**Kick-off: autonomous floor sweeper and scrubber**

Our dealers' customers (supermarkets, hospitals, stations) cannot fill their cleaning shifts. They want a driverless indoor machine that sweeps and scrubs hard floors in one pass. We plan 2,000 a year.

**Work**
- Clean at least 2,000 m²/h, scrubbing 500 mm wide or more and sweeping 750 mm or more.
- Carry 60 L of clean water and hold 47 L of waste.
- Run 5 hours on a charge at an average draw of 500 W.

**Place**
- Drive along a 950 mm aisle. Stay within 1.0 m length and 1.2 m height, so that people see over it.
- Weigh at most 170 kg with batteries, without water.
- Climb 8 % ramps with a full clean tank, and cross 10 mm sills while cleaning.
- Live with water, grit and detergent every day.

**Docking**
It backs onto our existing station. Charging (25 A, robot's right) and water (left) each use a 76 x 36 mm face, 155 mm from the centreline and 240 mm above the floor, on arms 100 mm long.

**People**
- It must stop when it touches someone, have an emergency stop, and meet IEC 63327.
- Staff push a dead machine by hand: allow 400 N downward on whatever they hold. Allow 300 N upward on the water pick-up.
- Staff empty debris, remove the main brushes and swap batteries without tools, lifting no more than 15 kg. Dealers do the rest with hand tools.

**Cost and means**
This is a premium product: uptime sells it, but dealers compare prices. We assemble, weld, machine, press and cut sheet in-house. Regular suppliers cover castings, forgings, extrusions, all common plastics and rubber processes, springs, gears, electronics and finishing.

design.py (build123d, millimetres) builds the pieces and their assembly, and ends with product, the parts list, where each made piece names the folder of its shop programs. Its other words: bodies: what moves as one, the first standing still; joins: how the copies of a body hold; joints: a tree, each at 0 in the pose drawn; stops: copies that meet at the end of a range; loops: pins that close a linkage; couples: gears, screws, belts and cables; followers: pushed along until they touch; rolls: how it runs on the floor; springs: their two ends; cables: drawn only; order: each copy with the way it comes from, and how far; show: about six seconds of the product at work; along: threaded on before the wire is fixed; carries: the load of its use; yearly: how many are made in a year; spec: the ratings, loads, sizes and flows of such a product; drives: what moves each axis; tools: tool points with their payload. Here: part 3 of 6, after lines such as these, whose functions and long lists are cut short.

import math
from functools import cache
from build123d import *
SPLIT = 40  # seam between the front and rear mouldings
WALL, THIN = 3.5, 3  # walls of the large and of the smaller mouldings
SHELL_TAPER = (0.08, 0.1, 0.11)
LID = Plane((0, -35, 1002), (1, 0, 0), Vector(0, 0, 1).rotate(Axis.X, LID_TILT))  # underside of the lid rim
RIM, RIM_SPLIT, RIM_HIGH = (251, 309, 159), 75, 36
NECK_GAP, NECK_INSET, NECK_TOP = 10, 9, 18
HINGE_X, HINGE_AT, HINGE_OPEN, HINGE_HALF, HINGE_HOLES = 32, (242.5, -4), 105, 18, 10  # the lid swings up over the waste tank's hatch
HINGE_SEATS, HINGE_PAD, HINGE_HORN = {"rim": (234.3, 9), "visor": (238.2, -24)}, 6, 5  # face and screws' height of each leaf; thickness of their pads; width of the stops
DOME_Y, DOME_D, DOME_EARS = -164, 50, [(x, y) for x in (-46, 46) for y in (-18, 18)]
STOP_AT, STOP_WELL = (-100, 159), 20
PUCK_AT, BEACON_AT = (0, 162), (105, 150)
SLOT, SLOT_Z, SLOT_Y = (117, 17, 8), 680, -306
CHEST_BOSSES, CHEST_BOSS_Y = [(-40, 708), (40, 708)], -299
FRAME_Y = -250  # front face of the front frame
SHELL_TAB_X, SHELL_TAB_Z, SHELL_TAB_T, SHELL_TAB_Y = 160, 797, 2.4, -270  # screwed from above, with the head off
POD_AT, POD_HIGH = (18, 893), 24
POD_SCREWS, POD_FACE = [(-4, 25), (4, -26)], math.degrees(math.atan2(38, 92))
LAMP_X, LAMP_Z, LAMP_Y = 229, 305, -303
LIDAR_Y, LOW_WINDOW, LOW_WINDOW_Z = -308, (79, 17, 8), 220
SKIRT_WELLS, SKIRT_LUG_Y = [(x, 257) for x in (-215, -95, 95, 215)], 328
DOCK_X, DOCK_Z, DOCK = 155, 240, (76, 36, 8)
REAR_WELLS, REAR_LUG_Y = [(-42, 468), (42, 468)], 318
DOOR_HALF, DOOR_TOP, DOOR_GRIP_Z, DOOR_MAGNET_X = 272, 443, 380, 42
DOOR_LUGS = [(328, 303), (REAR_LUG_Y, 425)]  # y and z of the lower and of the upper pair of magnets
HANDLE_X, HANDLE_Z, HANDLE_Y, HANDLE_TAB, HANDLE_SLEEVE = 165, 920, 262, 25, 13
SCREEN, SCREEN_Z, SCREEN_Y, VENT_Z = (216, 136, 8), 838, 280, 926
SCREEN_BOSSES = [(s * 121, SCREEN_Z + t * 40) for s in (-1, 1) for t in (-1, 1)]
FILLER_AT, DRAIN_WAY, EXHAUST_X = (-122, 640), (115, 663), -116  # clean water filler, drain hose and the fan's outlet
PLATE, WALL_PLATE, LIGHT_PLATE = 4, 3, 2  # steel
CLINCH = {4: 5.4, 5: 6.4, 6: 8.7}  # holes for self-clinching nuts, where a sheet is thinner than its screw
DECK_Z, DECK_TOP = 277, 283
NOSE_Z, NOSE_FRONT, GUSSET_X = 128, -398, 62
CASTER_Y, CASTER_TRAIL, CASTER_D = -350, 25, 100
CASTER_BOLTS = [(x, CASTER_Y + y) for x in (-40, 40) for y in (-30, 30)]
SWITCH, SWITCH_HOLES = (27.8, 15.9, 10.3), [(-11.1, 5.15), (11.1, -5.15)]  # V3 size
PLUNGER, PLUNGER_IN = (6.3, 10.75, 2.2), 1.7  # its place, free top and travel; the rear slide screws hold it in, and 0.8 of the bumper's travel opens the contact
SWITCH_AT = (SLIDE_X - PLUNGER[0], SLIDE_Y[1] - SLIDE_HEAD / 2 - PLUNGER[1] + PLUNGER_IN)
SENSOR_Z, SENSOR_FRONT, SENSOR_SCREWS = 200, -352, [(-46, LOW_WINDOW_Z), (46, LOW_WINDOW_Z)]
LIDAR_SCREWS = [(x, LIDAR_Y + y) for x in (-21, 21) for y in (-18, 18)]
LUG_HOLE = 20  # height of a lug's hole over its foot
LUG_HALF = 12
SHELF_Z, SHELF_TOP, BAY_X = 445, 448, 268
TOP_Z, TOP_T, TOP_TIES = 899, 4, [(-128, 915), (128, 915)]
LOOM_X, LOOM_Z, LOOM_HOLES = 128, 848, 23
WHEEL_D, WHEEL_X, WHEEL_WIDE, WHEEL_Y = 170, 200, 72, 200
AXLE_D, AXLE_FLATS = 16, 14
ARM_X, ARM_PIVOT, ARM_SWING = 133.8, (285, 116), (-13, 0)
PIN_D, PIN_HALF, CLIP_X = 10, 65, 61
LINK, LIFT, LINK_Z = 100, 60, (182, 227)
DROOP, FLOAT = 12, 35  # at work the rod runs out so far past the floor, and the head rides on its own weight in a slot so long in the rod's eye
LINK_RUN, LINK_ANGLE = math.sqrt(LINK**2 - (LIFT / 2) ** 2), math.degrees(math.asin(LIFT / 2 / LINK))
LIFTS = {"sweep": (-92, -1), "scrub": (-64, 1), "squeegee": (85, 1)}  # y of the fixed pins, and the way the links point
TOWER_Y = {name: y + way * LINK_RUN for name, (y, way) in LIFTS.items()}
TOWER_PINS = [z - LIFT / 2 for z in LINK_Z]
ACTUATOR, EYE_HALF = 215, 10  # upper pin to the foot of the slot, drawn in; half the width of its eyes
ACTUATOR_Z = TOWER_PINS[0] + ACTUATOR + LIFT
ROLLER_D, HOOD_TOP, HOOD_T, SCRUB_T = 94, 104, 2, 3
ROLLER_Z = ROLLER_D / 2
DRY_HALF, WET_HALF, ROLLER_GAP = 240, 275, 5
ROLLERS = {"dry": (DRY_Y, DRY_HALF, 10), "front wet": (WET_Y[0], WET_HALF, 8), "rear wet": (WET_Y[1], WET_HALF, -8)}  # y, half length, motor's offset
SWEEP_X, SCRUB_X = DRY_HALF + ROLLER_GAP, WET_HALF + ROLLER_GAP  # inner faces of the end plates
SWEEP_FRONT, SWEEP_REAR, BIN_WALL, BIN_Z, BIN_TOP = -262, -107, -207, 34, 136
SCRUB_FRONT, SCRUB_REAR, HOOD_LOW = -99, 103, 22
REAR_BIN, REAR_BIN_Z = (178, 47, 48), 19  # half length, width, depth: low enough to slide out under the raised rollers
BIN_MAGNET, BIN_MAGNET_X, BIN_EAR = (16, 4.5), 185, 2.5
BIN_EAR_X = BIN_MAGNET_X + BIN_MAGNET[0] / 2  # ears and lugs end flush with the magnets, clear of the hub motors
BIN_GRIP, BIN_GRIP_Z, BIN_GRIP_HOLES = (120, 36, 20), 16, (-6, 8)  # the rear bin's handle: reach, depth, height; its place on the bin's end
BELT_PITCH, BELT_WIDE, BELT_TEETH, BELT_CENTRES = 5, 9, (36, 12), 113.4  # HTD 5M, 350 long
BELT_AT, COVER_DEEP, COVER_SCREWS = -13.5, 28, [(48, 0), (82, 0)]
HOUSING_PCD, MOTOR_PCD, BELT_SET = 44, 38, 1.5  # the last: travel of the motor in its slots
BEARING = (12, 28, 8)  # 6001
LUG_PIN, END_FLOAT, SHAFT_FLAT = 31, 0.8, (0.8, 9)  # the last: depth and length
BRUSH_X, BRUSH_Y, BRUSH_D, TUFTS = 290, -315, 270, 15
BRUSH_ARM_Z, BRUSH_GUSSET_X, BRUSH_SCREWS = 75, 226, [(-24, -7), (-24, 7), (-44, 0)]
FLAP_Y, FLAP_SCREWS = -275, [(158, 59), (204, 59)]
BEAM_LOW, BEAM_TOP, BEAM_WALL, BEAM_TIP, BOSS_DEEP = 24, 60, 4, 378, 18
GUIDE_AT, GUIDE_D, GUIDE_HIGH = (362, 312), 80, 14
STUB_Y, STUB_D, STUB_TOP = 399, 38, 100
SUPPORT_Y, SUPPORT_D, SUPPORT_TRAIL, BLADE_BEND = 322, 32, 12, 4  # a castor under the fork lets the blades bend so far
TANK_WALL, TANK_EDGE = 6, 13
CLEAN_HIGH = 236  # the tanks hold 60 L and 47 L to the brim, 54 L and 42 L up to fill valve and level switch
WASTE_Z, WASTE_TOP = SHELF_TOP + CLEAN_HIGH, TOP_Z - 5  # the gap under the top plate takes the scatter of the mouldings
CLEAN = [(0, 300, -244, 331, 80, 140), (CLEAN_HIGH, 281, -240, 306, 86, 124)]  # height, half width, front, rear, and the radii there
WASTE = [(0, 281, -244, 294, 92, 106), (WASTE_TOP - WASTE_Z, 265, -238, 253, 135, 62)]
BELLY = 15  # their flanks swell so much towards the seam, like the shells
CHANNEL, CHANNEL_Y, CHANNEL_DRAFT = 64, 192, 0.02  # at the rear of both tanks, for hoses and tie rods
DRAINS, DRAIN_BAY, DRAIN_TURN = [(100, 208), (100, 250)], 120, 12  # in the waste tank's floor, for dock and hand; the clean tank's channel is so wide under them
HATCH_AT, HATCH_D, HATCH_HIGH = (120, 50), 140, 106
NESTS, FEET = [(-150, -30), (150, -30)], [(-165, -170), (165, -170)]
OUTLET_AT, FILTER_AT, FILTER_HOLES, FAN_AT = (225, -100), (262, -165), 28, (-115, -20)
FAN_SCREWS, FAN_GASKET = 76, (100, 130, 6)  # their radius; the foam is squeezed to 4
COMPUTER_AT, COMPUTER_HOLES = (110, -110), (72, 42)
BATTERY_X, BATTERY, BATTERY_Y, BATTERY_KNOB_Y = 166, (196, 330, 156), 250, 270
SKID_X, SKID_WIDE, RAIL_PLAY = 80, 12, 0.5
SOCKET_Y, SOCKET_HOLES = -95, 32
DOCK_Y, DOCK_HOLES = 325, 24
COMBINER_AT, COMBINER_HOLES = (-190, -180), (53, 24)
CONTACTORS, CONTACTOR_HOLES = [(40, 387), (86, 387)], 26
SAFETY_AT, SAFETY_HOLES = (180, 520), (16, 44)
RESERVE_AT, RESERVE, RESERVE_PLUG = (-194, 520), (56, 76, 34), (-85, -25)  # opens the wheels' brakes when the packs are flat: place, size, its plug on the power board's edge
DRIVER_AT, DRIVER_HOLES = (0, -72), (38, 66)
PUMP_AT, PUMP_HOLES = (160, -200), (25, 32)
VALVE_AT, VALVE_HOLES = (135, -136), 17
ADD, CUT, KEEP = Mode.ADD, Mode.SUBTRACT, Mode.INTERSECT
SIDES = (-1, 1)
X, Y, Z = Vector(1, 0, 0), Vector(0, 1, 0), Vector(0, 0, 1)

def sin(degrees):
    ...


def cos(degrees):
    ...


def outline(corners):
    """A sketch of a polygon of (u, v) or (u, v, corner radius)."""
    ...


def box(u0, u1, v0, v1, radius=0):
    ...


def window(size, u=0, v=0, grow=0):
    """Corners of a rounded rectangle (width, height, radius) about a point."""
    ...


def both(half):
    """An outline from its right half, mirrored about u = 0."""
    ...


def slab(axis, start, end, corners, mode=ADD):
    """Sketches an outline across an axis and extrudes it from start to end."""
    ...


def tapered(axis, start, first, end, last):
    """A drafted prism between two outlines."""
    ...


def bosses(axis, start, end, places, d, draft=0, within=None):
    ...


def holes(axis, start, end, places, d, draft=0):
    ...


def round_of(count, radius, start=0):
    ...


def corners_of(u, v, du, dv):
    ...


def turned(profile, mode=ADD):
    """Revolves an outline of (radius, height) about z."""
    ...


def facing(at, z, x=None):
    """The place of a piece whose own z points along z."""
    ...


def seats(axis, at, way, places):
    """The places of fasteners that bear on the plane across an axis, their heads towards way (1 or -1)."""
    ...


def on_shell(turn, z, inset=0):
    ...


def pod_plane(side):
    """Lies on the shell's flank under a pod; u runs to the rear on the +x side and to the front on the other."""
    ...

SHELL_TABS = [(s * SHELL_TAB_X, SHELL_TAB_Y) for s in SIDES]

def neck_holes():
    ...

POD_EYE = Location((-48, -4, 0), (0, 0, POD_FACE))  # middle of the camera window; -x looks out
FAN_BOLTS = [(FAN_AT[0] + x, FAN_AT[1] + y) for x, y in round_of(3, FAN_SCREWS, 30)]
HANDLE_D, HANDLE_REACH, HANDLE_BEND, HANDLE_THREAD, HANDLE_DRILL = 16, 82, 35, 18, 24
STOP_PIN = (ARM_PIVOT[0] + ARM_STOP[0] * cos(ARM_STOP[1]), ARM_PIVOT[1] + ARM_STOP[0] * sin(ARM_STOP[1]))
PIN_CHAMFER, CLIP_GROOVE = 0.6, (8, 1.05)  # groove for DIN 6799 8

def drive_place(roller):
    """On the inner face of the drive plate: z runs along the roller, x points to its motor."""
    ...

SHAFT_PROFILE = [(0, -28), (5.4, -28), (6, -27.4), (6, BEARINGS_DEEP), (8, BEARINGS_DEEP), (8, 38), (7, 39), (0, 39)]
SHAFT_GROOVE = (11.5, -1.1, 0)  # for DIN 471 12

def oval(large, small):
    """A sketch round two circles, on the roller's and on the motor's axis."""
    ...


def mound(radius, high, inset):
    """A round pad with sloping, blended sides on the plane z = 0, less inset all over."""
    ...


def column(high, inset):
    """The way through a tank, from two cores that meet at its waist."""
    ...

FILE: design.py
def tank_form(rows, inset):
    def corners(z, half, front, rear, nose, radius):
        notch = CHANNEL_DRAFT * z + inset
        flank = [(half - BELLY - inset, front + inset, nose - inset), (half - inset, SPLIT, 900 - inset), (half - BELLY - inset, rear - inset, radius - inset)]
        left, right = ([*flank, (wide + notch, rear - inset, 16 - inset), (wide + notch, CHANNEL_Y - notch, 16 + inset)] for wide in (DRAIN_BAY if rows is CLEAN else CHANNEL, CHANNEL))
        return left + [(-x, y, corner) for x, y, corner in right[::-1]]

    low, high = ([a + (b - a) * z / rows[1][0] for a, b in zip(*rows)] for z in (inset, rows[1][0] - inset))
    with BuildPart() as form:
        add(tapered("z", low[0], corners(*low), high[0], corners(*high)))
        fillet([edge for k in (0, -1) for edge in form.faces().sort_by(Axis.Z)[k].edges()], TANK_EDGE - inset)
        add(column(rows[1][0], inset), mode=CUT)
        if rows is CLEAN:
            add([Pos(*at, CLEAN_HIGH) * mound(75, 8, inset) for at in NESTS])  # 2 clear of the waste tank's nests, so that the flat faces seat
            add([facing((*at, 0), -Z) * mound(25, 8, inset) for at in FEET])
        else:
            add([Pos(*at, 0) * mound(75.5, 10.3, -inset) for at in NESTS], mode=CUT)
    return form.part


def on_tank_rear(rows, x, z):
    slope = (rows[0][3] - rows[1][3]) / rows[1][0]
    return facing((x, rows[0][3] - slope * z, z), (0, 1, slope), X)


def in_channel(x, z):
    return facing((x, CHANNEL_Y - CHANNEL_DRAFT * z, z), (0, 1, CHANNEL_DRAFT), X)


# place in the tank and diameter of each opening, cut after moulding
CLEAN_PORTS = {"filler": (on_tank_rear(CLEAN, FILLER_AT[0], FILLER_AT[1] - SHELF_TOP - 2), 48), "dock": (in_channel(-28, 209), 14), "vent": (in_channel(0, 211), 14),
               "level": (in_channel(-28, 26), 14), "outlet": (facing((*OUTLET_AT, 0), -Z, X), 14)}
WASTE_PORTS = {"hatch": (facing((*HATCH_AT, WASTE[1][0]), Z), HATCH_D - 4.1), "drain": (facing((*DRAINS[0], 0), -Z, X), 20), "hose": (facing((*DRAINS[1], 0), -Z, X), 30), "level": (in_channel(-39.5, 179), 14),
               "inlet": (in_channel(3, 169), 38), "air": (facing((*FAN_AT, WASTE[1][0]), Z), 80), **{f"fan {k}": (facing((*at, WASTE[1][0]), Z), 14) for k, at in enumerate(FAN_BOLTS)}}


def tank(rows, ports):
    with BuildPart() as body:
        add(tank_form(rows, 0))
        add(tank_form(rows, TANK_WALL), mode=CUT)
        for at, d in ports.values():
            with Locations(at):
                Cylinder(d / 2, 2 * TANK_WALL + 2, mode=CUT)
    return body.part


def make_clean_tank():
    return tank(CLEAN, CLEAN_PORTS)


def make_waste_tank():
    return tank(WASTE, WASTE_PORTS)


# ---------------------------------------------------------------- standard parts
BUTTON_HEADS = {3: (5.7, 1.65, 2), 4: (7.6, 2.2, 2.5), 5: (9.5, 2.75, 3), 6: (10.5, 3.3, 4), 8: (14, 4.4, 5)}  # ISO 7380: head, height, key
CAP_HEADS = {3: (5.5, 3, 2.5), 4: (7, 4, 3), 8: (13, 8, 6)}  # ISO 4762
LOCK_NUTS = {4: (7, 3.2, 5), 6: (10, 5.2, 7), 8: (13, 6.8, 9.2)}  # flats, thread, height
CLINCH_NUTS = {4: (7.9, 2), 5: (8.7, 2), 6: (11, 4)}  # body, height
STAR_KNOBS = {6: (32, 21, 12), 8: (40, 26, 14)}  # DIN 6336: over the lobes, height, hub
INNER_RING = 17.1


def hexagon(flats):
    return round_of(6, flats / 2 / cos(30))


def shank(d, length):
    return [(0, -length), (0.38 * d, -length), (d / 2, 0.12 * d - length), (d / 2, 0)]


def round_part(*profile):
    with BuildPart() as piece:
        turned(profile)
    return piece.part


def make_ring(bore, outside, high):
    return round_part(*box(bore / 2, outside / 2, 0, high))


def make_button_screw(d, length):
    head, high, key = BUTTON_HEADS[d]
    with BuildPart() as screw:
        turned([*shank(d, length), (head / 2, 0), (head / 2, 0.15 * high), (0.45 * head, 0.4 * high), (0.3 * head, 0.88 * high), (0.2 * head, high), (0, high)])
        slab("z", high / 2, high, hexagon(key), CUT)
    return screw.part


def make_cap_screw(d, length):
    head, high, key = CAP_HEADS[d]
    with BuildPart() as screw:
        turned([*shank(d, length), (head / 2, 0), (head / 2, 0.9 * high), (0.45 * head, high), (0, high)])
        slab("z", high / 2, high, hexagon(key), CUT)
    return screw.part

def make_sunk_screw(length):
    """ISO 10642 M4; the top of its head lies on z = 0."""
    with BuildPart() as screw:
        turned([*shank(4, length)[:-1], (2, -2.48), (4.48, 0), (0, 0)])
        slab("z", -1.8, 0, hexagon(2.5), CUT)
    return screw.part


def make_screw_plug():
    with BuildPart() as plug:
        turned([*shank(8, 6), (6.5, 0), (6.5, 3), (0, 3)])
        slab("z", -2, 3, hexagon(4), CUT)
    return plug.part


def make_tapping_screw(length):
    with BuildPart() as screw:
        turned([(0, -length), (0.4, -length), (2.1, 3.4 - length), (2.1, 0), (4, 0), (4, 2), (2.6, 3.5), (0, 3.5)])
        for u, v in ((2.2, 0.4), (0.4, 2.2)):
            slab("z", 1.6, 3.5, box(-u, u, -v, v), CUT)
    return screw.part


def make_set_screw(length):
    with BuildPart() as screw:
        turned([*shank(4, length), (0, 0)])
        slab("z", -2.3, 0, hexagon(2), CUT)
    return screw.part


def make_shoulder_screw(d, length, thread, reach):
    """ISO 7379; the shoulder's end lies on z = 0."""
    head, high = d + 5 + (d > 8), 0.7 * d
    with BuildPart() as screw:
        turned([*shank(thread, reach), (d / 2 - 0.02, 0), (d / 2 - 0.02, length), (head / 2, length), (head / 2, length + high), (0, length + high)])
        slab("z", length + high / 2, length + high, hexagon(d / 2), CUT)
    return screw.part


def make_threaded_rod(d, length):
    return round_part(*shank(d, length), (0, 0))


def make_dowel(d, length):
    r = d / 2
    return round_part((0, 0), (r - 0.5, 0), (r, 0.5), (r, length - 0.5), (r - 0.5, length), (0, length))


def make_lock_nut(d):
    flats, thread, high = LOCK_NUTS[d]
    with BuildPart() as nut:
        slab("z", 0, thread, hexagon(flats))
        turned([(0, thread), (0.47 * flats, thread), (0.4 * flats, high), (0, high)])
        holes("z", 0, high, [(0, 0)], d)
    return nut.part


def make_panel_nut(d):
    with BuildPart() as nut:
        slab("z", 0, 3, hexagon(d + 3 + d // 8))
        holes("z", 0, 3, [(0, 0)], d)
    return nut.part


def make_clinch_nut(d):
    (body, high), neck = CLINCH_NUTS[d], CLINCH[d]
    return round_part((d / 2, -0.9), (neck / 2, -0.9), (neck / 2, 0), (body / 2, 0), (body / 2, high), (d / 2, high))


def make_standoff(length):
    with BuildPart() as standoff:
        slab("z", 0, length, hexagon(5.5))
        turned([*shank(3, 6), (0, 0)])
        holes("z", length - 6, length, [(0, 0)], 3)
    return standoff.part


def make_e_clip():
    """DIN 6799 8, open towards -x."""
    with BuildPart() as clip:
        turned(box(CLIP_GROOVE[0] / 2, 8, 0, 1))
        slab("z", 0, 1, [(0, -3.3), (0, 3.3), (-3, 3.3), (-9, 3.8), (-9, -3.8), (-3, -3.3)], CUT)
    return clip.part


def make_circlip():
    """DIN 471 12 x 1."""
    with BuildPart() as clip:
        turned(box(SHAFT_GROOVE[0] / 2, 7.4, 0, 1))
        slab("z", 0, 1, box(-9, 0, -1.65, 1.65), CUT)
    return clip.part


def make_bush(bore, outside, flange, t, length):
    """The flange's underside lies on z = 0."""
    inside = bore / 2 + 0.03
    return round_part((inside, t - length), (outside / 2 - 0.3, t - length), (outside / 2, t - length + 0.5), (outside / 2, 0), (flange / 2, 0), (flange / 2, t), (inside, t))


def make_grommet(hole, panel):
    """The face of the panel that it is pushed into lies on z = 0."""
    r = hole / 2
    return round_part((r - 2, -panel - 1.5), (r - 0.3, -panel - 1.5), (r + 0.7, -panel), (r, -panel), (r, 0), (r + 1.5, 0), (r + 1.5, 1.5, 1), (r - 2, 1.5))


def make_shaft_seal():
    return round_part((8, 0.4), (8.6, 0.4), (9, 2.8), (10, 2.8), (10, 0), (11, 0), (11, 4), (8.6, 4), (8, 2))


def make_star_knob(d, stud):
    size, high, hub = STAR_KNOBS[d]
    with BuildPart() as knob:
        turned([(0, high / 2), (size / 2, high / 2), (size / 2, high - 3), (size / 4, high), (0, high)])
        holes("z", 0, high, round_of(7, 0.56 * size), 0.3 * size)
        turned([*shank(d, stud), (hub / 2, 0), (hub / 2, high / 2), (0, high / 2)])
    return knob.part


# ---------------------------------------------------------------- bought drives and wheels
HUB_R, AXLE_REACH, BUFFER = 72, 102, (30, 46, 3.8)  # buffer: diameter, height, stud


def hub_core(gap):
    """Section of the hub motor's stator, planetary stage and brake."""
    return [(AXLE_D / 2, 11 - gap), (54 + gap, 11 - gap), (54 + gap, 38 + gap), (40 + gap, 38 + gap), (40 + gap, 61 + gap), (0, 61 + gap)]


def make_hub_stator():
    with BuildPart() as stator:
        turned([(0, -AXLE_REACH), (AXLE_D / 2, -AXLE_REACH), *hub_core(0)])
        for s in SIDES:
            slab("z", -AXLE_REACH, -8, box(s * AXLE_FLATS / 2, s * AXLE_D, -AXLE_D, AXLE_D), CUT)
    return stator.part


def make_hub_rotor():
    with BuildPart() as rotor:
        turned([(0, 0), (24, 0), (30, 3), (HUB_R - 8, 3), (HUB_R - 6, 0), (HUB_R, 0), (HUB_R, WHEEL_WIDE), (HUB_R - 6, WHEEL_WIDE), (HUB_R - 8, WHEEL_WIDE - 3), (0, WHEEL_WIDE - 1)])
        turned([(0, 11), *hub_core(0.5)], CUT)
        holes("z", 0, 12, [(0, 0)], AXLE_D + 0.08)
    return rotor.part


def make_tyre():
    return round_part((HUB_R, 1), (WHEEL_D / 2, 1, 12), (WHEEL_D / 2, WHEEL_WIDE - 1, 12), (HUB_R, WHEEL_WIDE - 1))


def make_buffer():
    d, high, stud = BUFFER
    return round_part(*shank(4, stud), (d / 2, 0), (d / 2, 12), (d / 2 - 4, high, 3), (0, high))


def make_caster_plate():
    """Its top lies on z = 0."""
    with BuildPart() as plate:
        slab("z", -PLATE, 0, window((100, 80, 9)))
        holes("z", -PLATE, 0, [(x, y - CASTER_Y) for x, y in CASTER_BOLTS], 9)
        turned([(0, -PLATE), (34, -PLATE), (34, -12), (10, -12), (10, -17), (14, -17), (14, -20), (0, -20)])
    return plate.part


def make_caster_fork():
    axle = CASTER_D / 2 - NOSE_Z
    with BuildPart() as fork:
        turned([(10.05, -12.05), (36, -12.05), (36, -19), (30, -25), (0, -25), (0, -20.05), (14.05, -20.05), (14.05, -16.95), (10.05, -16.95)])
        slab("x", -2, 2, [(-24, -24), (30, -24), (CASTER_TRAIL + 16, axle - 14, 14), (CASTER_TRAIL - 18, axle - 14, 14)])
        bosses("x", -36, 36, [(CASTER_TRAIL, axle)], 12)
        for s in SIDES:
            bosses("x", s * 21.1, s * 29, [(CASTER_TRAIL, axle)], 20)
            slab("x", s * 27, s * 30, [(-14, -18), (14, -18), (CASTER_TRAIL + 14, axle - 13, 12), (CASTER_TRAIL - 16, axle - 13, 12)])  # the outer legs
            slab("x", s * 30, s * 35, [(CASTER_TRAIL + u, axle + v) for u, v in hexagon(17)])
    return fork.part


def make_caster_wheel():
    r = CASTER_D / 2
    return round_part((6.04, 2.1), (r, 2.1, 2), (r, 25, 7), (r - 12, 25), (r - 14, 21), (6.04, 21))


def make_guide_roller():
    r = GUIDE_D / 2
    return round_part((5.05, 0), (r, 0, 5), (r, GUIDE_HIGH, 5), (5.05, GUIDE_HIGH))


SUPPORT_AXLE = BLADE_BEND + SUPPORT_D / 2 - BEAM_TOP  # under the fork


def make_support_stem():
    with BuildPart() as stem:
        turned([(0, 17), (4, 17), (4, -11), (7, -11), (7, -13), (0, -13)])
        slab("z", -8, -4, hexagon(13))
    return stem.part


def make_support_fork():
    with BuildPart() as fork:
        turned([(4.05, -8.05), (12, -8.05), (12, -17), (0, -17), (0, -13.05), (7.05, -13.05), (7.05, -10.95), (4.05, -10.95)])
        for s in SIDES:
            slab("x", s * 7.2, s * 9, [(-7, -16), (7, -16), (SUPPORT_TRAIL + 7, SUPPORT_AXLE - 5, 4), (SUPPORT_TRAIL - 6, SUPPORT_AXLE - 5, 4)])
        bosses("x", -9, 9, [(SUPPORT_TRAIL, SUPPORT_AXLE)], 5)
    return fork.part


def make_support_wheel():
    return round_part((2.54, -7.1), (SUPPORT_D / 2, -7.1, 4), (SUPPORT_D / 2, 7.1, 4), (2.54, 7.1))


HOSE_RISE, ELBOW_HIGH, ELBOW_LONG = 30, 12, 42  # the elbow's outlet points forward and so many degrees up
ELBOW_WAY = Vector(0, -cos(HOSE_RISE), sin(HOSE_RISE))


def make_hose_elbow():
    """Stretches by 5 % over the beam's stub, and leads the hose forward under the skirt."""
    r, outlet = STUB_D / 2, facing((0, 0, ELBOW_HIGH), ELBOW_WAY)
    with BuildPart() as elbow:
        turned([(0, -22), (r + 3, -22), (r + 3, ELBOW_HIGH + 20, 14), (0, ELBOW_HIGH + 20)])
        add(outlet * Solid.make_cylinder(r, ELBOW_LONG))
        add(outlet * Solid.make_cylinder(r - 3, ELBOW_LONG), mode=CUT)
        turned([(0, -22), (r - 0.85, -22), (r - 1.2, 0), (r - 3.5, 0), (r - 3.5, ELBOW_HIGH + 15, 8), (0, ELBOW_HIGH + 15)], CUT)
    return elbow.part


TUBE_END, ROD_NUT = 150, (150, 160)  # from the actuator's upper and lower pin


def make_actuator_case():
    stroke = [z - ACTUATOR - drop for z, drop in zip(ROD_NUT, (LIFT + DROOP, 0))]
    with BuildPart() as case:
        slab("x", -EYE_HALF, EYE_HALF, [(-10, -15), (10, -15), (10, 10, 9), (-10, 10, 9)])
        slab("z", -40, -14, box(-19, 19, -17, 50, 16))  # gearbox
        bosses("z", -TUBE_END, -40, [(0, 0)], 26)
        bosses("z", -108, -40, [(0, 31)], 34)  # motor
        holes("z", *stroke, [(0, 0)], 20.1)
        holes("z", -TUBE_END, stroke[0], [(0, 0)], 16.1)
        holes("x", -EYE_HALF, EYE_HALF, [(0, 0)], PIN_D + 0.06)
    return case.part


def make_actuator_rod():
    with BuildPart() as rod:
        slab("x", -EYE_HALF, EYE_HALF, [(-9, FLOAT + 12), (9, FLOAT + 12), (9, -8.5, 8), (-9, -8.5, 8)])
        bosses("z", FLOAT + 11, ROD_NUT[0], [(0, 0)], 16)
        bosses("z", *ROD_NUT, [(0, 0)], 20)
        with BuildSketch(Plane.YZ):
            with Locations((0, FLOAT / 2)):
                SlotOverall(FLOAT + PIN_D + 0.06, PIN_D + 0.1, rotation=90)
        extrude(amount=EYE_HALF, both=True, mode=CUT)
    return rod.part


MOTOR_D, MOTOR_LONG, MOTOR_SHAFT, MOTOR_FLAT = 57, 105, 8, 3.5


def motor_rotor(gap):
    r = MOTOR_SHAFT / 2 + gap / 10
    return [(0, SHAFT_PROFILE[0][1]), (r, SHAFT_PROFILE[0][1]), (r, 12 - gap), (13 + gap, 12 - gap), (13 + gap, 70 + gap), (r, 70 + gap), (r, 80 + gap), (0, 80 + gap)]


def make_roller_motor():
    r = MOTOR_D / 2
    with BuildPart() as motor:
        turned([(0, -2), (12.5, -2), (12.5, 0), (r, 0), (r, 10), (r - 1, 10), (r - 1, 74), (r, 74), (r, MOTOR_LONG, 3), (0, MOTOR_LONG)])
        turned(motor_rotor(0.4), CUT)
        holes("z", 0, 8, round_of(4, MOTOR_PCD / 2), 4)
    return motor.part


def flatted(profile, length):
    """A motor's shaft, with a flat at its end for the set screw."""
    with BuildPart() as shaft:
        turned(profile)
        slab("z", profile[0][1], profile[0][1] + length, box(-5, 5, MOTOR_FLAT, 5), CUT)
    return shaft.part


def make_roller_rotor():
    return flatted(motor_rotor(0), 20)


PITCH_RADII = [teeth * BELT_PITCH / (2 * math.pi) for teeth in BELT_TEETH]
BELT_SLOPE = math.asin((PITCH_RADII[0] - PITCH_RADII[1]) / BELT_CENTRES)
BELT_COUNT, BELT_LAND, BELT_BACK = 70, 0.57, 1.17
BELT_TOOTH = [(-1.6, 0), (-1, 1.6), (0, 1.95), (1, 1.6), (1.6, 0)]  # along the belt, depth
PULLEY_HUBS, PULLEY_SCREW_Z = (24, 16), BELT_AT - 10


def on_belt(s, out=0):
    """The point s along the pitch line, clockwise from the top of the roller's pulley."""
    run = BELT_CENTRES * math.cos(BELT_SLOPE)
    turn = math.pi / 2 - BELT_SLOPE
    for centre, radius, next_centre, next_radius, wrap in ((0, PITCH_RADII[0], BELT_CENTRES, PITCH_RADII[1], math.pi - 2 * BELT_SLOPE),
                                                           (BELT_CENTRES, PITCH_RADII[1], 0, PITCH_RADII[0], 2 * math.pi)):
        if s < run:
            return centre + (radius + out) * math.cos(turn) + s * math.sin(turn), (radius + out) * math.sin(turn) - s * math.cos(turn)
        s -= run
        if s < next_radius * wrap:
            return next_centre + (next_radius + out) * math.cos(turn - s / next_radius), (next_radius + out) * math.sin(turn - s / next_radius)
        s, turn = s - next_radius * wrap, turn - wrap


def make_belt():
    inside = [on_belt((k + 0.5) * BELT_PITCH + u, -BELT_LAND - depth) for k in range(BELT_COUNT) for u, depth in BELT_TOOTH]
    with BuildPart() as belt:
        extrude(Pos(0, 0, BELT_AT) * oval(PITCH_RADII[0] + BELT_BACK, PITCH_RADII[1] + BELT_BACK), amount=BELT_WIDE / 2, both=True)
        slab("z", BELT_AT - BELT_WIDE, 0, inside, CUT)
    return belt.part


def make_pulley(k):
    """The roller's (0) or the motor's (1) pulley, its grooves in step with the belt."""
    r, face, bore = PITCH_RADII[k] - BELT_LAND - 0.05, BELT_WIDE / 2 + 1, (BEARING[0], MOTOR_SHAFT)[k]
    x, y = on_belt(((60, 24)[k] + 0.5) * BELT_PITCH)
    first = math.degrees(math.atan2(y, x - k * BELT_CENTRES))
    with BuildPart() as pulley:
        bosses("z", BELT_AT - face, BELT_AT + face, [(0, 0)], 2 * r)
        groove = slab("z", BELT_AT - face, BELT_AT + face, [(r + 0.2, -1.8), (r + 0.2, 1.8), (r - 2.1, 1.1), (r - 2.1, -1.1)], Mode.PRIVATE)
        with PolarLocations(0, BELT_TEETH[k], first):
            add(groove, mode=CUT)
        for s in SIDES:
            bosses("z", BELT_AT + s * face, BELT_AT + s * (face + 1), [(0, 0)], 2 * r + 5)
        bosses("z", PULLEY_SCREW_Z - 3.5, BELT_AT - face, [(0, 0)], PULLEY_HUBS[k])
        holes("z", -40, 0, [(0, 0)], bore)
        holes("y", 0, 20, [(0, PULLEY_SCREW_Z)], 4)
    return pulley.part


CORE_R, IDLER_SEAT = 32, 13


def roller_ends(half):
    """Hollows a roller for the bearing housing, the drive lug and the idler's bearing."""
    seat, bore = 2 * (half + ROLLER_GAP) + PLATE - IDLER_SEAT - BEARING[2], BEARING[1] / 2 - 0.045
    turned([(0, 0), (29, 0), (29, 9), (19, 9), (19, 22), (8.05, 22), (8.05, 41), (0, 41)], CUT)
    slab("y", -2.55, 2.55, box(-14, 14, 20, LUG_PIN + 2.5 + END_FLOAT), CUT)
    turned([(0, seat - 4), (11, seat - 4), (11, seat), (bore, seat), (bore, seat + 20), (0, seat + 20)], CUT)


def make_dry_roller():  # rings of bristles on a tube
    r, end = ROLLER_D / 2, ROLLER_GAP + 2 * DRY_HALF
    rings = [p for z in range(ROLLER_GAP, end, 8) for p in ((CORE_R, z + 2.5), (r, z + 1.5), (r, z + 6.5), (CORE_R, z + 5.5))]
    with BuildPart() as roller:
        turned([(0, ROLLER_GAP), (CORE_R, ROLLER_GAP), *rings, (CORE_R, end), (0, end)])
        roller_ends(DRY_HALF)
    return roller.part


def make_wet_roller():  # six helical rows of bristles on a tube
    rows = [(r * cos(turn + by), r * sin(turn + by)) for turn in range(0, 360, 60) for r, by in ((CORE_R + 2, -16), (ROLLER_D / 2, -19), (ROLLER_D / 2, 0), (ROLLER_D / 2, 19), (CORE_R + 2, 16))]
    with BuildPart() as roller:
        add(Pos(0, 0, ROLLER_GAP) * Solid.extrude_linear_with_rotation(outline(rows), (0, 0, 0), (0, 0, 2 * WET_HALF), 240))
        roller_ends(WET_HALF)
    return roller.part


def make_sweep_skirt():
    """Clips onto the hood's rear edge and closes it to the floor, so that the roller carries debris up and over into the bin."""
    middle, grip = SWEEP_REAR - HOOD_T / 2, HOOD_T / 2 - 0.4
    section = both([(1, 2), (1, HOOD_LOW - 4), (2.5, HOOD_LOW - 2), (2.5, HOOD_LOW + 10), (grip, HOOD_LOW + 10), (grip, HOOD_LOW)])
    with BuildPart() as skirt:
        slab("x", 1 - SWEEP_X, SWEEP_X - 1, [(middle + y, z) for y, z in section])
    return skirt.part


def make_pot_magnet():
    d, high = BIN_MAGNET
    return round_part(*shank(4, 8), (d / 2, 0), (d / 2, high), (0, high))


BRUSH_SHAFT, BRUSH_SET_Z = 50 - BRUSH_ARM_Z - 3, 62


def brush_shaft(gap):
    return [(0, BRUSH_SHAFT), (4 + gap / 10, BRUSH_SHAFT), (4 + gap / 10, 8 - gap), (12 + gap, 8 - gap), (12 + gap, 16 + gap), (0, 16 + gap)]


def make_brush_motor():
    with BuildPart() as motor:
        slab("z", 0, 22, [(-52, -15, 3), (15, -15, 14), (15, 15, 14), (-52, 15, 3)])
        bosses("x", -122, -50, [(0, 18.5)], 36)
        turned(brush_shaft(0.4), CUT)
        holes("z", 0, 7, BRUSH_SCREWS, 4)
    return motor.part


def make_brush_shaft():
    return flatted(brush_shaft(0), 20)


TUFT_ROOT, TUFT_TIP = (14, 36.5), (BRUSH_D / 2 - 2, 5.5)  # radius, height: the tufts leave the underside of the hub, and stay under the bumper when raised


def make_side_brush():
    root, tip = (Vector(r, 0, z) for r, z in (TUFT_ROOT, TUFT_TIP))
    along, long = facing(root, tip - root, Y), (tip - root).length
    with BuildPart() as tuft:
        bosses("z", 0, 34, [(0, 0)], 7.4)
        for (u, v), (du, dv) in zip([(0, 0), *round_of(5, 2.2)], [(0, 0), *round_of(5, 4.2)]):
            add(Solid.make_cylinder(1, long - 30, Plane((u, v, 30), z_dir=(du - u, dv - v, long - 30))))
    with BuildPart() as brush:
        turned([(0, 34), (19, 34), (24, 38), (24, 46), (20, 49), (14, 49), (14, 72), (0, 72)])
        add([Rot(0, 0, 360 * k / TUFTS - 90) * along * tuft.part for k in range(TUFTS)])
        holes("z", 49.5, 72, [(0, 0)], 8)
        holes("y", 0, 15, [(0, BRUSH_SET_Z)], 4)
    return brush.part


# ---------------------------------------------------------------- bought sensors, lamps and switches
def lenses(axis, face, depth, places, d):
    holes(axis, face, face + depth, places, d, 25)


def make_chest_camera():
    front = SLOT_Y + 2.7
    with BuildPart() as camera:
        slab("y", front, front + 25, window((116, 24, 6), 0, SLOT_Z))
        slab("y", SLOT_Y + 0.5, front, window(SLOT, 0, SLOT_Z, -1))
        slab("y", CHEST_BOSS_Y, CHEST_BOSS_Y + 2, box(-48, 48, SLOT_Z, CHEST_BOSSES[0][1] + 7, 5))
        holes("y", CHEST_BOSS_Y, CHEST_BOSS_Y + 2, CHEST_BOSSES, 4.5)
        lenses("y", SLOT_Y + 0.5, 1.5, [(x, SLOT_Z) for x in (-30, -8, 12, 30)], 9)
    return camera.part


def make_low_camera():
    with BuildPart() as camera:
        slab("y", SENSOR_FRONT - 2, SENSOR_FRONT, window((104, 14, 6), 0, LOW_WINDOW_Z))
        slab("y", SENSOR_FRONT - 17, SENSOR_FRONT, window((80, 21, 8), 0, LOW_WINDOW_Z))
        slab("y", SENSOR_FRONT - 24, SENSOR_FRONT - 17, window(LOW_WINDOW, 0, LOW_WINDOW_Z, -0.5))
        holes("y", SENSOR_FRONT - 2, SENSOR_FRONT, SENSOR_SCREWS, 4.5)
        lenses("y", SENSOR_FRONT - 24, 1.5, [(x, LOW_WINDOW_Z) for x in (-24, -8, 8, 24)], 7)
    return camera.part


def make_pod_camera():
    """Its back lies on z = 0, and it looks along -x."""
    with BuildPart() as camera:
        slab("z", 0, 18, box(8, 24, -19, 19, 3))
        slab("x", 3, 9, box(-15, 15, 9.5, 18, 3))
        lenses("x", 3, 1, [(y, 13.8) for y in (-9, 0, 9)], 5)
    return camera.part


def make_plane_lidar():
    with BuildPart() as lidar:
        slab("z", 0, 31, window((54, 54, 8)))
        turned([(0, 31), (24, 31), (24, 46), (22, 66), (24, 68), (24, 74), (0, 74)])
        holes("z", 0, 7, [(x, y - LIDAR_Y) for x, y in LIDAR_SCREWS], 3)
    return lidar.part


DOME_BASE, DOME_HIGH = 28, 61.5  # over its ears


def make_lidar_base():
    with BuildPart() as base:
        slab("z", -3, 0, window((104, 48, 6)))
        turned([(0, -22), (30, -22), (30, DOME_BASE), (0, DOME_BASE)])
        holes("z", -3, 0, DOME_EARS, 4.5)
    return base.part


def make_lidar_dome():
    r = DOME_D / 2
    return round_part((0, DOME_BASE), (r, DOME_BASE), (r, DOME_HIGH, r - 0.5), (0, DOME_HIGH))


def panel_body(d, deep):
    """The threaded barrel of a part that a nut holds in a panel."""
    return [(0, -deep), (d / 2 - 0.6, -deep), (d / 2, 0.6 - deep), (d / 2, 0)]


def make_stop_body():
    return round_part(*panel_body(22, 34), (14.5, 0), (14.5, 7), (12, 9), (0, 9))


def make_stop_head():
    return round_part((0, 9), (9, 9), (9, 15), (15, 16), (15, 25, 3), (0, 27))


def make_antenna():
    return round_part(*panel_body(16, 14), (32, 0), (32, 4, 2), (0, 4))


def make_beacon():
    with BuildPart() as beacon:
        turned([*panel_body(22, 16), (35.5, 0), (35.5, 3), (34.5, 4), (34.5, 22.5, 2), (27, 23.5), (23, 28.7, 1), (0, 28.7)])
        holes("z", 6, 20, round_of(48, 35), 2.4)  # flutes
    return beacon.part


def make_lamp():
    return round_part(*panel_body(16, 24), (11, 0), (11, 7), (9, 8), (0, 8))


def make_lamp_lens():
    return round_part((0, 8), (9, 8), (9, 11, 2), (0, 12))


def make_power_button():
    return round_part(*panel_body(16, 26), (9, 0), (9, 1.5), (6, 1.5), (6, 2.5), (0, 2.5))


def make_screen():
    w, h, _ = SCREEN
    face = [(on_shell(270, z).Y - 2, z) for z in (SCREEN_Z + h, SCREEN_Z - h)]
    with BuildPart() as screen:
        slab("y", SCREEN_Y, 320, window(SCREEN, 0, SCREEN_Z, -0.5))
        slab("x", -w, w, [(SCREEN_Y, SCREEN_Z - h), (SCREEN_Y, SCREEN_Z + h), *face], KEEP)
        slab("y", SCREEN_Y - 3, SCREEN_Y, window((258, 96, 8), 0, SCREEN_Z))
        holes("y", SCREEN_Y - 3, SCREEN_Y, SCREEN_BOSSES, 4.5)
    return screen.part


def make_loom_clamp():
    with BuildPart() as clamp:
        slab("y", -5, 5, both([(17.5, 12.2, 2), (17.5, 0), (LOOM_HOLES + 4.5, 0), (LOOM_HOLES + 4.5, 2.5), (19.5, 2.5), (19.5, 14.2, 4)]))
        holes("z", 0, 2.5, [(s * LOOM_HOLES, 0) for s in SIDES], 3.4)
    return clamp.part


def hinge_leaf(leaf, near, far):
    """A leaf about the hinge's axis, from near to far along z."""
    y, z = (at - axis for at, axis in zip(HINGE_SEATS[leaf], HINGE_AT))
    slab("x", -HINGE_HALF, HINGE_HALF, box(y, y + 4, near, far))
    holes("y", y, y + 4, [(s * HINGE_HOLES, z) for s in SIDES], 4)
    return y


def make_hinge_base():
    back = HINGE_SEATS["rim"][0] - HINGE_AT[0]
    stop = [(back * cos(HINGE_OPEN) + z * sin(HINGE_OPEN), z * cos(HINGE_OPEN) - back * sin(HINGE_OPEN)) for z in (5, 15)]  # the open lid lies on this face
    with BuildPart() as base:
        y = hinge_leaf("visor", -28, -5.2)
        for s in SIDES:
            bosses("x", s * 7, s * HINGE_HALF, [(0, 0)], 10)
            slab("x", s * 7, s * HINGE_HALF, box(y, y + 4, -6, 0))
            bosses("x", s * HINGE_HALF, s * (HINGE_HALF + HINGE_HORN), [(0, 0)], 10)
            slab("x", s * (HINGE_HALF + 0.5), s * (HINGE_HALF + HINGE_HORN), [(-3, 3), *stop, (stop[1][0], 0), (0, -4.5)])
        bosses("x", -7, 7, [(0, 0)], 5)
    return base.part


def make_hinge_flap():
    with BuildPart() as flap:
        y = hinge_leaf("rim", 5.2, 20)
        bosses("x", -6.9, 6.9, [(0, 0)], 10)
        slab("x", -6.9, 6.9, [(y, 6), (y, 5.2), (-4.5, 0), (0, 4), (y + 4, 6)])
        holes("x", -7, 7, [(0, 0)], 5.04)
    return flap.part


def make_switch_body():
    long, high, thick = SWITCH
    with BuildPart() as body:
        slab("z", 0, thick, window((long, high, 1)))
        holes("z", 0, thick, SWITCH_HOLES, 3.1)
        holes("y", 2, high, [(PLUNGER[0], thick / 2)], 3.3)
        for y in (-1.5, 4.5):
            slab("z", 2.75, thick - 2.75, box(long / 2, long / 2 + 8, y - 0.25, y + 0.25))
    return body.part


def make_switch_plunger():
    with BuildPart() as plunger:
        bosses("y", PLUNGER[1] - PLUNGER_IN - 6.55, PLUNGER[1] - PLUNGER_IN, [(PLUNGER[0], SWITCH[2] / 2)], 3.2)
    return plunger.part


# ---------------------------------------------------------------- bought power, water and air units
def cased(size, high, places, hole, foot):
    """A ribbed case on a flange with four holes."""
    du, dv = places
    with BuildPart() as case:
        slab("z", 0, foot, window((2 * du + 12, 2 * dv + 12, 4)))
        slab("z", 0, high, window((*size, 3)))
        for x in range(6 - size[0] // 2, size[0] // 2 - 6, 8):
            slab("z", high - 6, high, box(x, x + 4, -size[1], size[1]), CUT)
        holes("z", 0, foot, corners_of(0, 0, du, dv), hole)
    return case.part


def make_computer():
    return cased((128, 96), 48, COMPUTER_HOLES, 3.4, HEAD_FOOT)


def make_wheel_driver():
    return cased((88, 116), 34, DRIVER_HOLES, 4.5, 4)


def make_pack_combiner():
    return cased((96, 64), 38, COMBINER_HOLES, 4.5, 4)


def panel_unit(wide, high, deep):
    """A plain case for the front frame, on a foot with four holes."""
    with BuildPart() as case:
        slab("z", 0, HEAD_FOOT, window((wide, 2 * SAFETY_HOLES[1] + 12, 4)))
        slab("z", 0, deep, window((wide, high, 3)))
        holes("z", 0, HEAD_FOOT, corners_of(0, 0, *SAFETY_HOLES), 3.4)
    return case.part


def make_safety_relay():
    return panel_unit(44, 76, 45)


def make_reserve_battery():
    return panel_unit(*RESERVE)


CONTACTOR_STUD = (11, 64)  # either side of its middle; height of the lugs


def make_contactor():
    with BuildPart() as contactor:
        slab("z", 0, 4, window((22, 2 * CONTACTOR_HOLES + 12, 6)))
        turned([(0, 0), (21, 0), (21, 58, 2), (0, 58)])
        bosses("z", 58, 70, [(s * CONTACTOR_STUD[0], 0) for s in SIDES], 6)
        slab("z", 58, 72, window((2, 24, 0)))
        holes("z", 0, 4, [(0, s * CONTACTOR_HOLES) for s in SIDES], 4.5)
    return contactor.part


SOCKET_PINS, SOCKET_FACE = [(x, 34) for x in (-14, 0, 14)], BATTERY_Y - BATTERY[1] - SOCKET_Y


def make_battery():
    """Its rear lower edge lies on the origin."""
    wide, long, high = BATTERY
    with BuildPart() as pack:
        slab("y", -long, 0, box(-wide / 2, wide / 2, 4, high, 8))
        for x in (-SKID_X, SKID_X):
            slab("z", 0, 5, box(x - SKID_WIDE / 2, x + SKID_WIDE / 2, -long, 0))
        slab("x", -8, 8, [(-20, 0), (32, 0), (32, 4), (0, 4), (0, 6), (-20, 6)])
        holes("z", 0, 4, [(0, BATTERY_KNOB_Y - BATTERY_Y)], 6.6)
        slab("z", 100, 118, [(-60, 0), (-50, 38, 12), (50, 38, 12), (60, 0), (48, 0), (42, 27, 5), (-42, 27, 5), (-48, 0)])  # handle
        holes("y", -long, 14 - long, SOCKET_PINS, 6.1)
    return pack.part


def make_battery_socket():
    with BuildPart() as socket:
        slab("z", 0, 4, window((2 * SOCKET_HOLES + 16, 22, 4)))
        slab("y", -11, SOCKET_FACE, box(-24, 24, 0, 50, 2))
        bosses("y", SOCKET_FACE, SOCKET_FACE + 12, SOCKET_PINS, 6)
        holes("z", 0, 4, [(s * SOCKET_HOLES, 0) for s in SIDES], 5.5)
    return socket.part


def dock_block():
    """Hangs under the deck at z = 0."""
    z = DOCK_Z - DECK_Z
    slab("z", z, 0, window((2 * DOCK_HOLES + 16, 20, 4)))
    slab("y", -10, 30, window(DOCK, 0, z))
    holes("z", -12, 0, [(s * DOCK_HOLES, 0) for s in SIDES], 5)
    return [(x, z) for x in (-18, 18)]


def make_dock_contacts():
    with BuildPart() as block:
        for x, z in dock_block():
            slab("y", 30, 33, window((22, 24, 3), x, z))
    return block.part


def make_dock_ports():
    with BuildPart() as block:
        ports = dock_block()
        for port, (d, _, _) in zip(ports, (ELBOW, DRAIN)):
            bosses("y", -26, 0, [port], d)
            holes("y", -26, 30, [port], 0.76 * d)
        holes("y", 30, 20, ports, 22, 35)
    return block.part


PUMP_Z, PUMP_PORTS, VALVE_Z = 32, [(52, -16), (52, 16)], 20


def make_pump():
    with BuildPart() as pump:
        slab("z", 0, 4, window((2 * PUMP_HOLES[0] + 14, 2 * PUMP_HOLES[1] + 12, 4)))
        slab("z", 0, 10, window((40, 30, 2)))
        bosses("x", -62, 36, [(0, PUMP_Z)], 50)
        slab("x", 34, 70, window((56, 56, 10), 0, PUMP_Z))
        bosses("z", PUMP_Z, PUMP_Z + 42, PUMP_PORTS, 8)
        holes("z", PUMP_Z, PUMP_Z + 42, PUMP_PORTS, 5)
        holes("y", -16, 16, [(PUMP_PORTS[0][0], PUMP_Z + 3)], 5)
        holes("z", 0, 4, corners_of(0, 0, *PUMP_HOLES), 4.5)
    return pump.part


def make_valve():
    with BuildPart() as valve:
        slab("z", 0, 4, window((20, 2 * VALVE_HOLES + 10, 4)))
        slab("z", 0, 30, window((26, 22, 3)))
        bosses("z", 30, 62, [(0, 0)], 22)
        bosses("x", -26, 26, [(0, VALVE_Z)], 8)
        holes("x", -26, 26, [(0, VALVE_Z)], 5)
        holes("z", 0, 4, [(0, s * VALVE_HOLES) for s in SIDES], 4.5)
    return valve.part


FILTER_PORTS, FILTER_TOP = [(0, 11), (0, -11)], 40


def make_water_filter():
    """The head stands on the deck; the bowl with its mesh unscrews from below."""
    with BuildPart() as head:
        slab("z", 0, 4, window((44, 2 * FILTER_HOLES + 12, 12)))
        turned([(0, 0), (15, 0), (15, -20), (17, -20), (17, -6), (20, -6), (20, 22, 3), (0, 22)])
        bosses("z", 22, FILTER_TOP, FILTER_PORTS, 8)
        holes("z", 0, FILTER_TOP, FILTER_PORTS, 5)
        holes("z", 0, 4, [(0, s * FILTER_HOLES) for s in SIDES], 4.5)
    return head.part


def make_filter_bowl():
    return round_part((17, -8), (20, -8), (20, -20), (18, -72, 6), (0, -72), (0, -69), (15, -69), (15, -20), (17, -20))


def make_spray_barb():
    with BuildPart() as barb:
        turned([(0, -1.5), (2.45, -1.5), (2.45, 0), (4.5, 0), (4.5, 6), (3.7, 6), (3.7, 12), (4.3, 12), (3.5, 20), (0, 20)])
        holes("z", -4, 20, [(0, 0)], 3)
    return barb.part


FAN_HIGH, FAN_HORN, HEAD_FOOT = 102, (39, 28), 4.5  # the last: feet of the fan and of the computer


def make_fan():
    ears = round_of(3, FAN_SCREWS, 30)
    with BuildPart() as fan:
        turned([(0, 0), (66, 0), (66, 48, 6), (44, 52), (44, FAN_HIGH, 8), (0, FAN_HIGH)])
        for k in range(3):
            add(Rot(0, 0, 30 + 120 * k) * tapered("z", 0, box(60, FAN_SCREWS + 8, -9, 9, 5), HEAD_FOOT, box(60, FAN_SCREWS + 8, -9, 9, 5)))
        bosses("y", 0, 85, [FAN_HORN], 36)
        turned([(0, 0), (20, 0), (20, 10), (60, 10), (60, 43), (0, 43)], CUT)
        holes("y", 0, 85, [FAN_HORN], 30)
        holes("z", 0, HEAD_FOOT, ears, 5.5)
    return fan.part


def make_float_valve():
    with BuildPart() as cage:
        turned([(20, TOP_T), (48, TOP_T), (48, 0), (39.6, 0), (39.6, -TANK_WALL - 0.2), (40.5, -TANK_WALL - 0.2), (38, -12), (36, -80), (0, -80), (0, -78), (34, -78),
                (36, -12), (37.6, -2), (20, -2)])
        for axis in "xy":
            slab(axis, -40, 40, box(-16, 16, -68, -13, 4), CUT)
        with Locations((0, 0, -53.5)):
            Sphere(25)
    return cage.part


def weld_boss(hole, flange):
    """Section of a spin-weld fitting's spigot and flange."""
    return [(0, -TANK_WALL), (hole / 2 - 0.1, -TANK_WALL), (hole / 2 - 0.1, 0), (flange / 2, 0), (flange / 2, 3)]


def elbow(hole, flange, d, out, down):
    """A spin-weld elbow whose barb points along -y."""
    with BuildPart() as fitting:
        turned([*weld_boss(hole, flange), (d / 2 + 1.5, 3), (d / 2 + 1.5, out + d / 2 + 1.5, 1.5), (0, out + d / 2 + 1.5)])
        bosses("y", -down, 0, [(0, out)], d)
        holes("z", -TANK_WALL, out + 0.42 * d, [(0, 0)], 0.82 * d)
        holes("y", -down, 0, [(0, out)], 0.76 * d)
    return fitting.part


ELBOW, DRAIN, HAND_DRAIN, INLET = (9, 15, 20), (16, 30, 0), (25, 24, 45), (38, 52, 50)  # barb, how far it stands out, its length

def make_tank_elbow():
    return elbow(14, 24, *ELBOW)


def make_fill_valve():
    with BuildPart() as valve:
        add(elbow(14, 24, *ELBOW))
        turned([(0, -50), (6.5, -50), (6.5, -TANK_WALL), (3.7, -TANK_WALL), (3.7, -20), (0, -20)])
        holes("y", -7, 0, [(0, -14)], 6)
    return valve.part


def make_drain_elbow():
    return elbow(30, 42, *HAND_DRAIN)


def make_drain_nipple():
    d, long, _ = DRAIN
    return round_part((d / 2 - 1.5, -TANK_WALL), *weld_boss(20, 30)[1:], (d / 2, 3), (d / 2, long), (d / 2 - 1.5, long))


DRAIN_HOSE_D, CUFF_D, CUFF_LOW = 31, 34, -50
DRAIN_HEADING = Y.rotate(Axis.Z, -DRAIN_TURN)
CUFF_AT = Vector(*DRAINS[1], HANDLE_Z) + DRAIN_HEADING * (HAND_DRAIN[2] + 3.1 * DRAIN_HOSE_D + 1)


def make_drain_cuff():
    """Hooks the drain hose's end onto the handle, above the water."""
    bar = HANDLE_Y + THIN + HANDLE_REACH - CUFF_AT.Y
    with BuildPart() as cuff:
        turned([(0, CUFF_LOW), (12.5, CUFF_LOW), (12.5, -25), (CUFF_D / 2, -25), (CUFF_D / 2, 24), (0, 24)])
        slab("x", -12, -2, box(bar, 0, 1, 7))
        bosses("x", -12, -2, [(bar, 0)], HANDLE_D + 6)
        holes("x", -12, -2, [(bar, 0)], HANDLE_D)
        slab("x", -12, -2, [(bar - 7.5, 0), (bar + 7.5, 0), (bar + 7.5, -4), (bar + 10, -12), (bar - 10, -12), (bar - 7.5, -4)], CUT)
        holes("z", CUFF_LOW, 24, [(0, 0)], 21)
    return cuff.part


def make_drain_cap():
    return screw_cap(CUFF_D, 24)


def make_debris_basket():
    with BuildPart() as basket:
        turned([(18.88, -7), (28, -7), (28, -92), (0, -92), (0, -90.5), (26.5, -90.5), (26.5, -11), (18.88, -11)])
        for z in range(-84, -15, 7):
            for u, v in ((30, 12), (12, 30)):
                slab("z", z, z + 3, box(-u, u, -v, v), CUT)
    return basket.part


def make_demister():
    """A foam sleeve, stretched over the float's cage."""
    return round_part((35, -80), (46, -80), (46, -12), (37, -12))


def make_suction_inlet():
    """Opens upward inside the tank, so that the air strikes the roof and the water cannot run back."""
    with BuildPart() as inlet:
        add(elbow(38, 56, *INLET))
        turned([(0, -62), (18.5, -62), (18.9, -TANK_WALL), (15.5, -TANK_WALL), (15.5, -59), (0, -59)])
        slab("z", -59, -12, box(-20, 20, 12, 20), CUT)
    return inlet.part


def make_fan_boss():
    with BuildPart() as boss:
        turned([*weld_boss(14, 20)[:-1], (10, TOP_T), (0, TOP_T)])
        holes("z", TOP_T - 8.5, TOP_T, [(0, 0)], 5)
    return boss.part


def make_strainer():
    with BuildPart() as strainer:
        turned([(0, -30), (6, -30), (6, -TANK_WALL), *weld_boss(14, 24)[1:], (4, 3), (4, 20), (0, 20)])
        holes("z", -28, 20, [(0, 0)], 5)
        holes("x", -7, 7, [(0, z) for z in (-9, -15, -21)], 4)
    return strainer.part


def make_level_switch():
    return round_part((0, -60), (6.5, -60), (6.5, -25), (4, -25), (4, -TANK_WALL), *weld_boss(14, 24)[1:], (5, 3), (5, 12), (0, 12))


def make_tank_neck():
    return round_part((21, -TANK_WALL), *weld_boss(48, 64)[1:], (26, 3), (26, 20), (21, 20))


def screw_cap(d, top):
    """For a thread that ends at z = top."""
    with BuildPart() as cap:
        turned([(d / 2, top - 14), (d / 2 + 4, top - 14), (d / 2 + 4, top + 3, 2), (0, top + 3), (0, top), (d / 2, top)])
        slab("z", top + 3, top + 13, window((0.8 * d, 8, 3)))
    return cap.part


def make_hatch_collar():
    r = HATCH_D / 2
    return round_part((r - 8, -TANK_WALL), *weld_boss(HATCH_D - 4, HATCH_D + 20)[1:], (r - 4, 3), (r - 4, HATCH_HIGH - 22), (r, HATCH_HIGH - 18), (r, HATCH_HIGH), (r - 8, HATCH_HIGH))


def make_hatch_cap():
    return screw_cap(HATCH_D, HATCH_HIGH)


SPOUT_OUT, SPOUT_D, SPOUT_HIGH = 70, 80, 100
SPOUT_MOUTH = facing((0, 0, SPOUT_OUT), -Y)


def make_filler_spout():
    r = SPOUT_D / 2
    with BuildPart() as spout:
        for wall, mode in ((0, ADD), (4, CUT)):
            turned([(0, 20), (25 - wall, 20), (25 - wall, SPOUT_OUT), (0, SPOUT_OUT)], mode)
            riser = [(0, wall - 27), (27 - wall, wall - 27, 8 - wall), (27 - wall, 45), (r - wall, 75), (r - wall, SPOUT_HIGH), (0, SPOUT_HIGH)]
            add(SPOUT_MOUTH * turned(riser, Mode.PRIVATE), mode=mode)
        turned([(26, 6), (30, 6), (30, 24), (21, 24), (21, 20), (26, 20)])
    return spout.part


def make_filler_cap():
    return screw_cap(SPOUT_D, SPOUT_HIGH)


# ---------------------------------------------------------------- where each copy stands
HERE, FLIP = Location(), Rot(180, 0, 0)
ARMS = [Pos(s * ARM_X, *ARM_PIVOT) for s in SIDES]
HUBS = [facing((s * WHEEL_X, WHEEL_Y, WHEEL_D / 2), X * s, Z) for s in SIDES]
AXLES = [(s * ARM_X, WHEEL_Y) for s in SIDES]
CASTER = Pos(0, CASTER_Y, NOSE_Z)
CASTER_AXLE = (0, CASTER_Y + CASTER_TRAIL, CASTER_D / 2)
LINKS = [Pos(0, y, z) * Rot(0, 0, 90 - 90 * way) * Rot(-LINK_ANGLE, 0, 0) for y, way in LIFTS.values() for z in LINK_Z]
FIXED_PINS = [(0, y, z) for y, _ in LIFTS.values() for z in LINK_Z]
MOVING_PINS = [(0, y, z) for y in TOWER_Y.values() for z in TOWER_PINS]
HEAD_PINS = [(0, y, ACTUATOR_Z) for y in TOWER_Y.values()]
ARM_PINS = [(s * ARM_X, *at) for s in SIDES for at in (ARM_PIVOT, STOP_PIN)]
LIFT_PINS, LINK_STUDS = MOVING_PINS[::2], MOVING_PINS[1::2]
PINS = FIXED_PINS + LIFT_PINS + HEAD_PINS + ARM_PINS
DRIVES = [drive_place(roller) for roller in ROLLERS]
MOTORS = [at * Pos(BELT_CENTRES, 0, 0) for at in DRIVES]
IDLERS = [facing((half + ROLLER_GAP + PLATE, y, ROLLER_Z), -X) for y, half, _ in ROLLERS.values()]
COVERS = [at * Pos(0, 0, -PLATE) * FLIP for at in DRIVES]
BRUSH_MOTORS = [Pos(s * BRUSH_X, BRUSH_Y, BRUSH_ARM_Z + 3) * Rot(0, 0, 90 - 90 * s) for s in SIDES]
BRUSHES = [Pos(s * BRUSH_X, BRUSH_Y, 0) for s in SIDES]
FLAP_BOLTS = [(s * x, z) for s in SIDES for x, z in FLAP_SCREWS]
SWITCHES = [facing((s * SWITCH_AT[0], SWITCH_AT[1], NOSE_Z - SWITCH[2] * (s > 0)), Z * s, X * s) for s in SIDES]
PODS = [pod_plane(s).location for s in SIDES]
POD_EYES = [pod * Plane((0, 0, POD_HIGH - 2.5), X, (0, -SHELL_TAPER[0], 1)).location * Location((s * POD_EYE.position.X, POD_EYE.position.Y - 1.7, 0), (0, 0, 90 + s * (POD_FACE - 90))) * FLIP
            for s, pod in zip(SIDES, PODS)]
STOP, PUCK, BEACON = (LID.location * Pos(*at, z) for at, z in ((STOP_AT, RIM_HIGH - STOP_WELL), (PUCK_AT, RIM_HIGH), (BEACON_AT, RIM_HIGH)))
DOME = LID.location * Pos(0, DOME_Y, NECK_TOP)
LAMPS = seats("y", LAMP_Y, -1, [(s * LAMP_X, LAMP_Z) for s in SIDES])
PORT = {**{f"clean {name}": Pos(0, 0, SHELF_TOP) * at for name, (at, _) in CLEAN_PORTS.items()}, **{f"waste {name}": Pos(0, 0, WASTE_Z) * at for name, (at, _) in WASTE_PORTS.items()}}
SUCTION = PORT["waste inlet"] * Rot(0, 0, 180)
SUPPORT = Pos(0, SUPPORT_Y, BEAM_TOP)
HINGES = [LID.location * Pos(s * HINGE_X, *HINGE_AT) for s in SIDES]
REAR_BIN_AT = Pos(0, SCRUB_REAR + REAR_BIN[1] / 2, REAR_BIN_Z)
GRIP_BOLTS = [(u, 0) for u in BIN_GRIP_HOLES]
TURNED_ROUND = Pos(0, 2 * SPLIT, 0) * Rot(0, 0, 180)
BIN_MAGNETS, BIN_RIM = [(s * BIN_MAGNET_X, SCRUB_REAR + LUG_HOLE) for s in SIDES], REAR_BIN_Z + REAR_BIN[2]
NECK_SEATS = [LID.location * at for at in neck_holes()]
# lugs with a nut: four for the skirt, two for the rear shell, two for the front shell
SCREW_LUGS = [*[facing((x, SKIRT_LUG_Y, DECK_Z), -Z, -X) for x, _ in SKIRT_WELLS], *[Pos(x, REAR_LUG_Y, SHELF_TOP) for x, _ in REAR_WELLS],
              *[facing((x, FRAME_Y, SHELL_TAB_Z), -Y, X) for x, _ in SHELL_TABS]]
# lugs for magnets: two on the deck and two under the shelf for the door, two for the rear bin
MAGNET_LUGS = [*[Pos(s * DOOR_MAGNET_X, DOOR_LUGS[0][0], DECK_TOP) for s in SIDES], *[facing((s * DOOR_MAGNET_X, DOOR_LUGS[1][0], SHELF_Z), -Z, -X) for s in SIDES],
               *[facing((s * (BIN_EAR_X - LUG_HALF), SCRUB_REAR, BIN_RIM + BIN_MAGNET[1]), Y, X) for s in SIDES]]
PLATE_TOP, SIDE_X = TOP_Z + TOP_T, BAY_X + 3 + SHELF_TOP - SHELF_Z


def on_each(frames, places):
    return [frame * at for frame in frames for at in places]


def astride(points, x, out=1):
    """Places on both sides of each point of a pin, x from its middle, facing out or in."""
    return [facing(Vector(at) + X * s * x, X * s * out, Z) for at in points for s in SIDES]


def under(frames, depth):
    return [at * Pos(0, 0, -depth) * FLIP for at in frames]
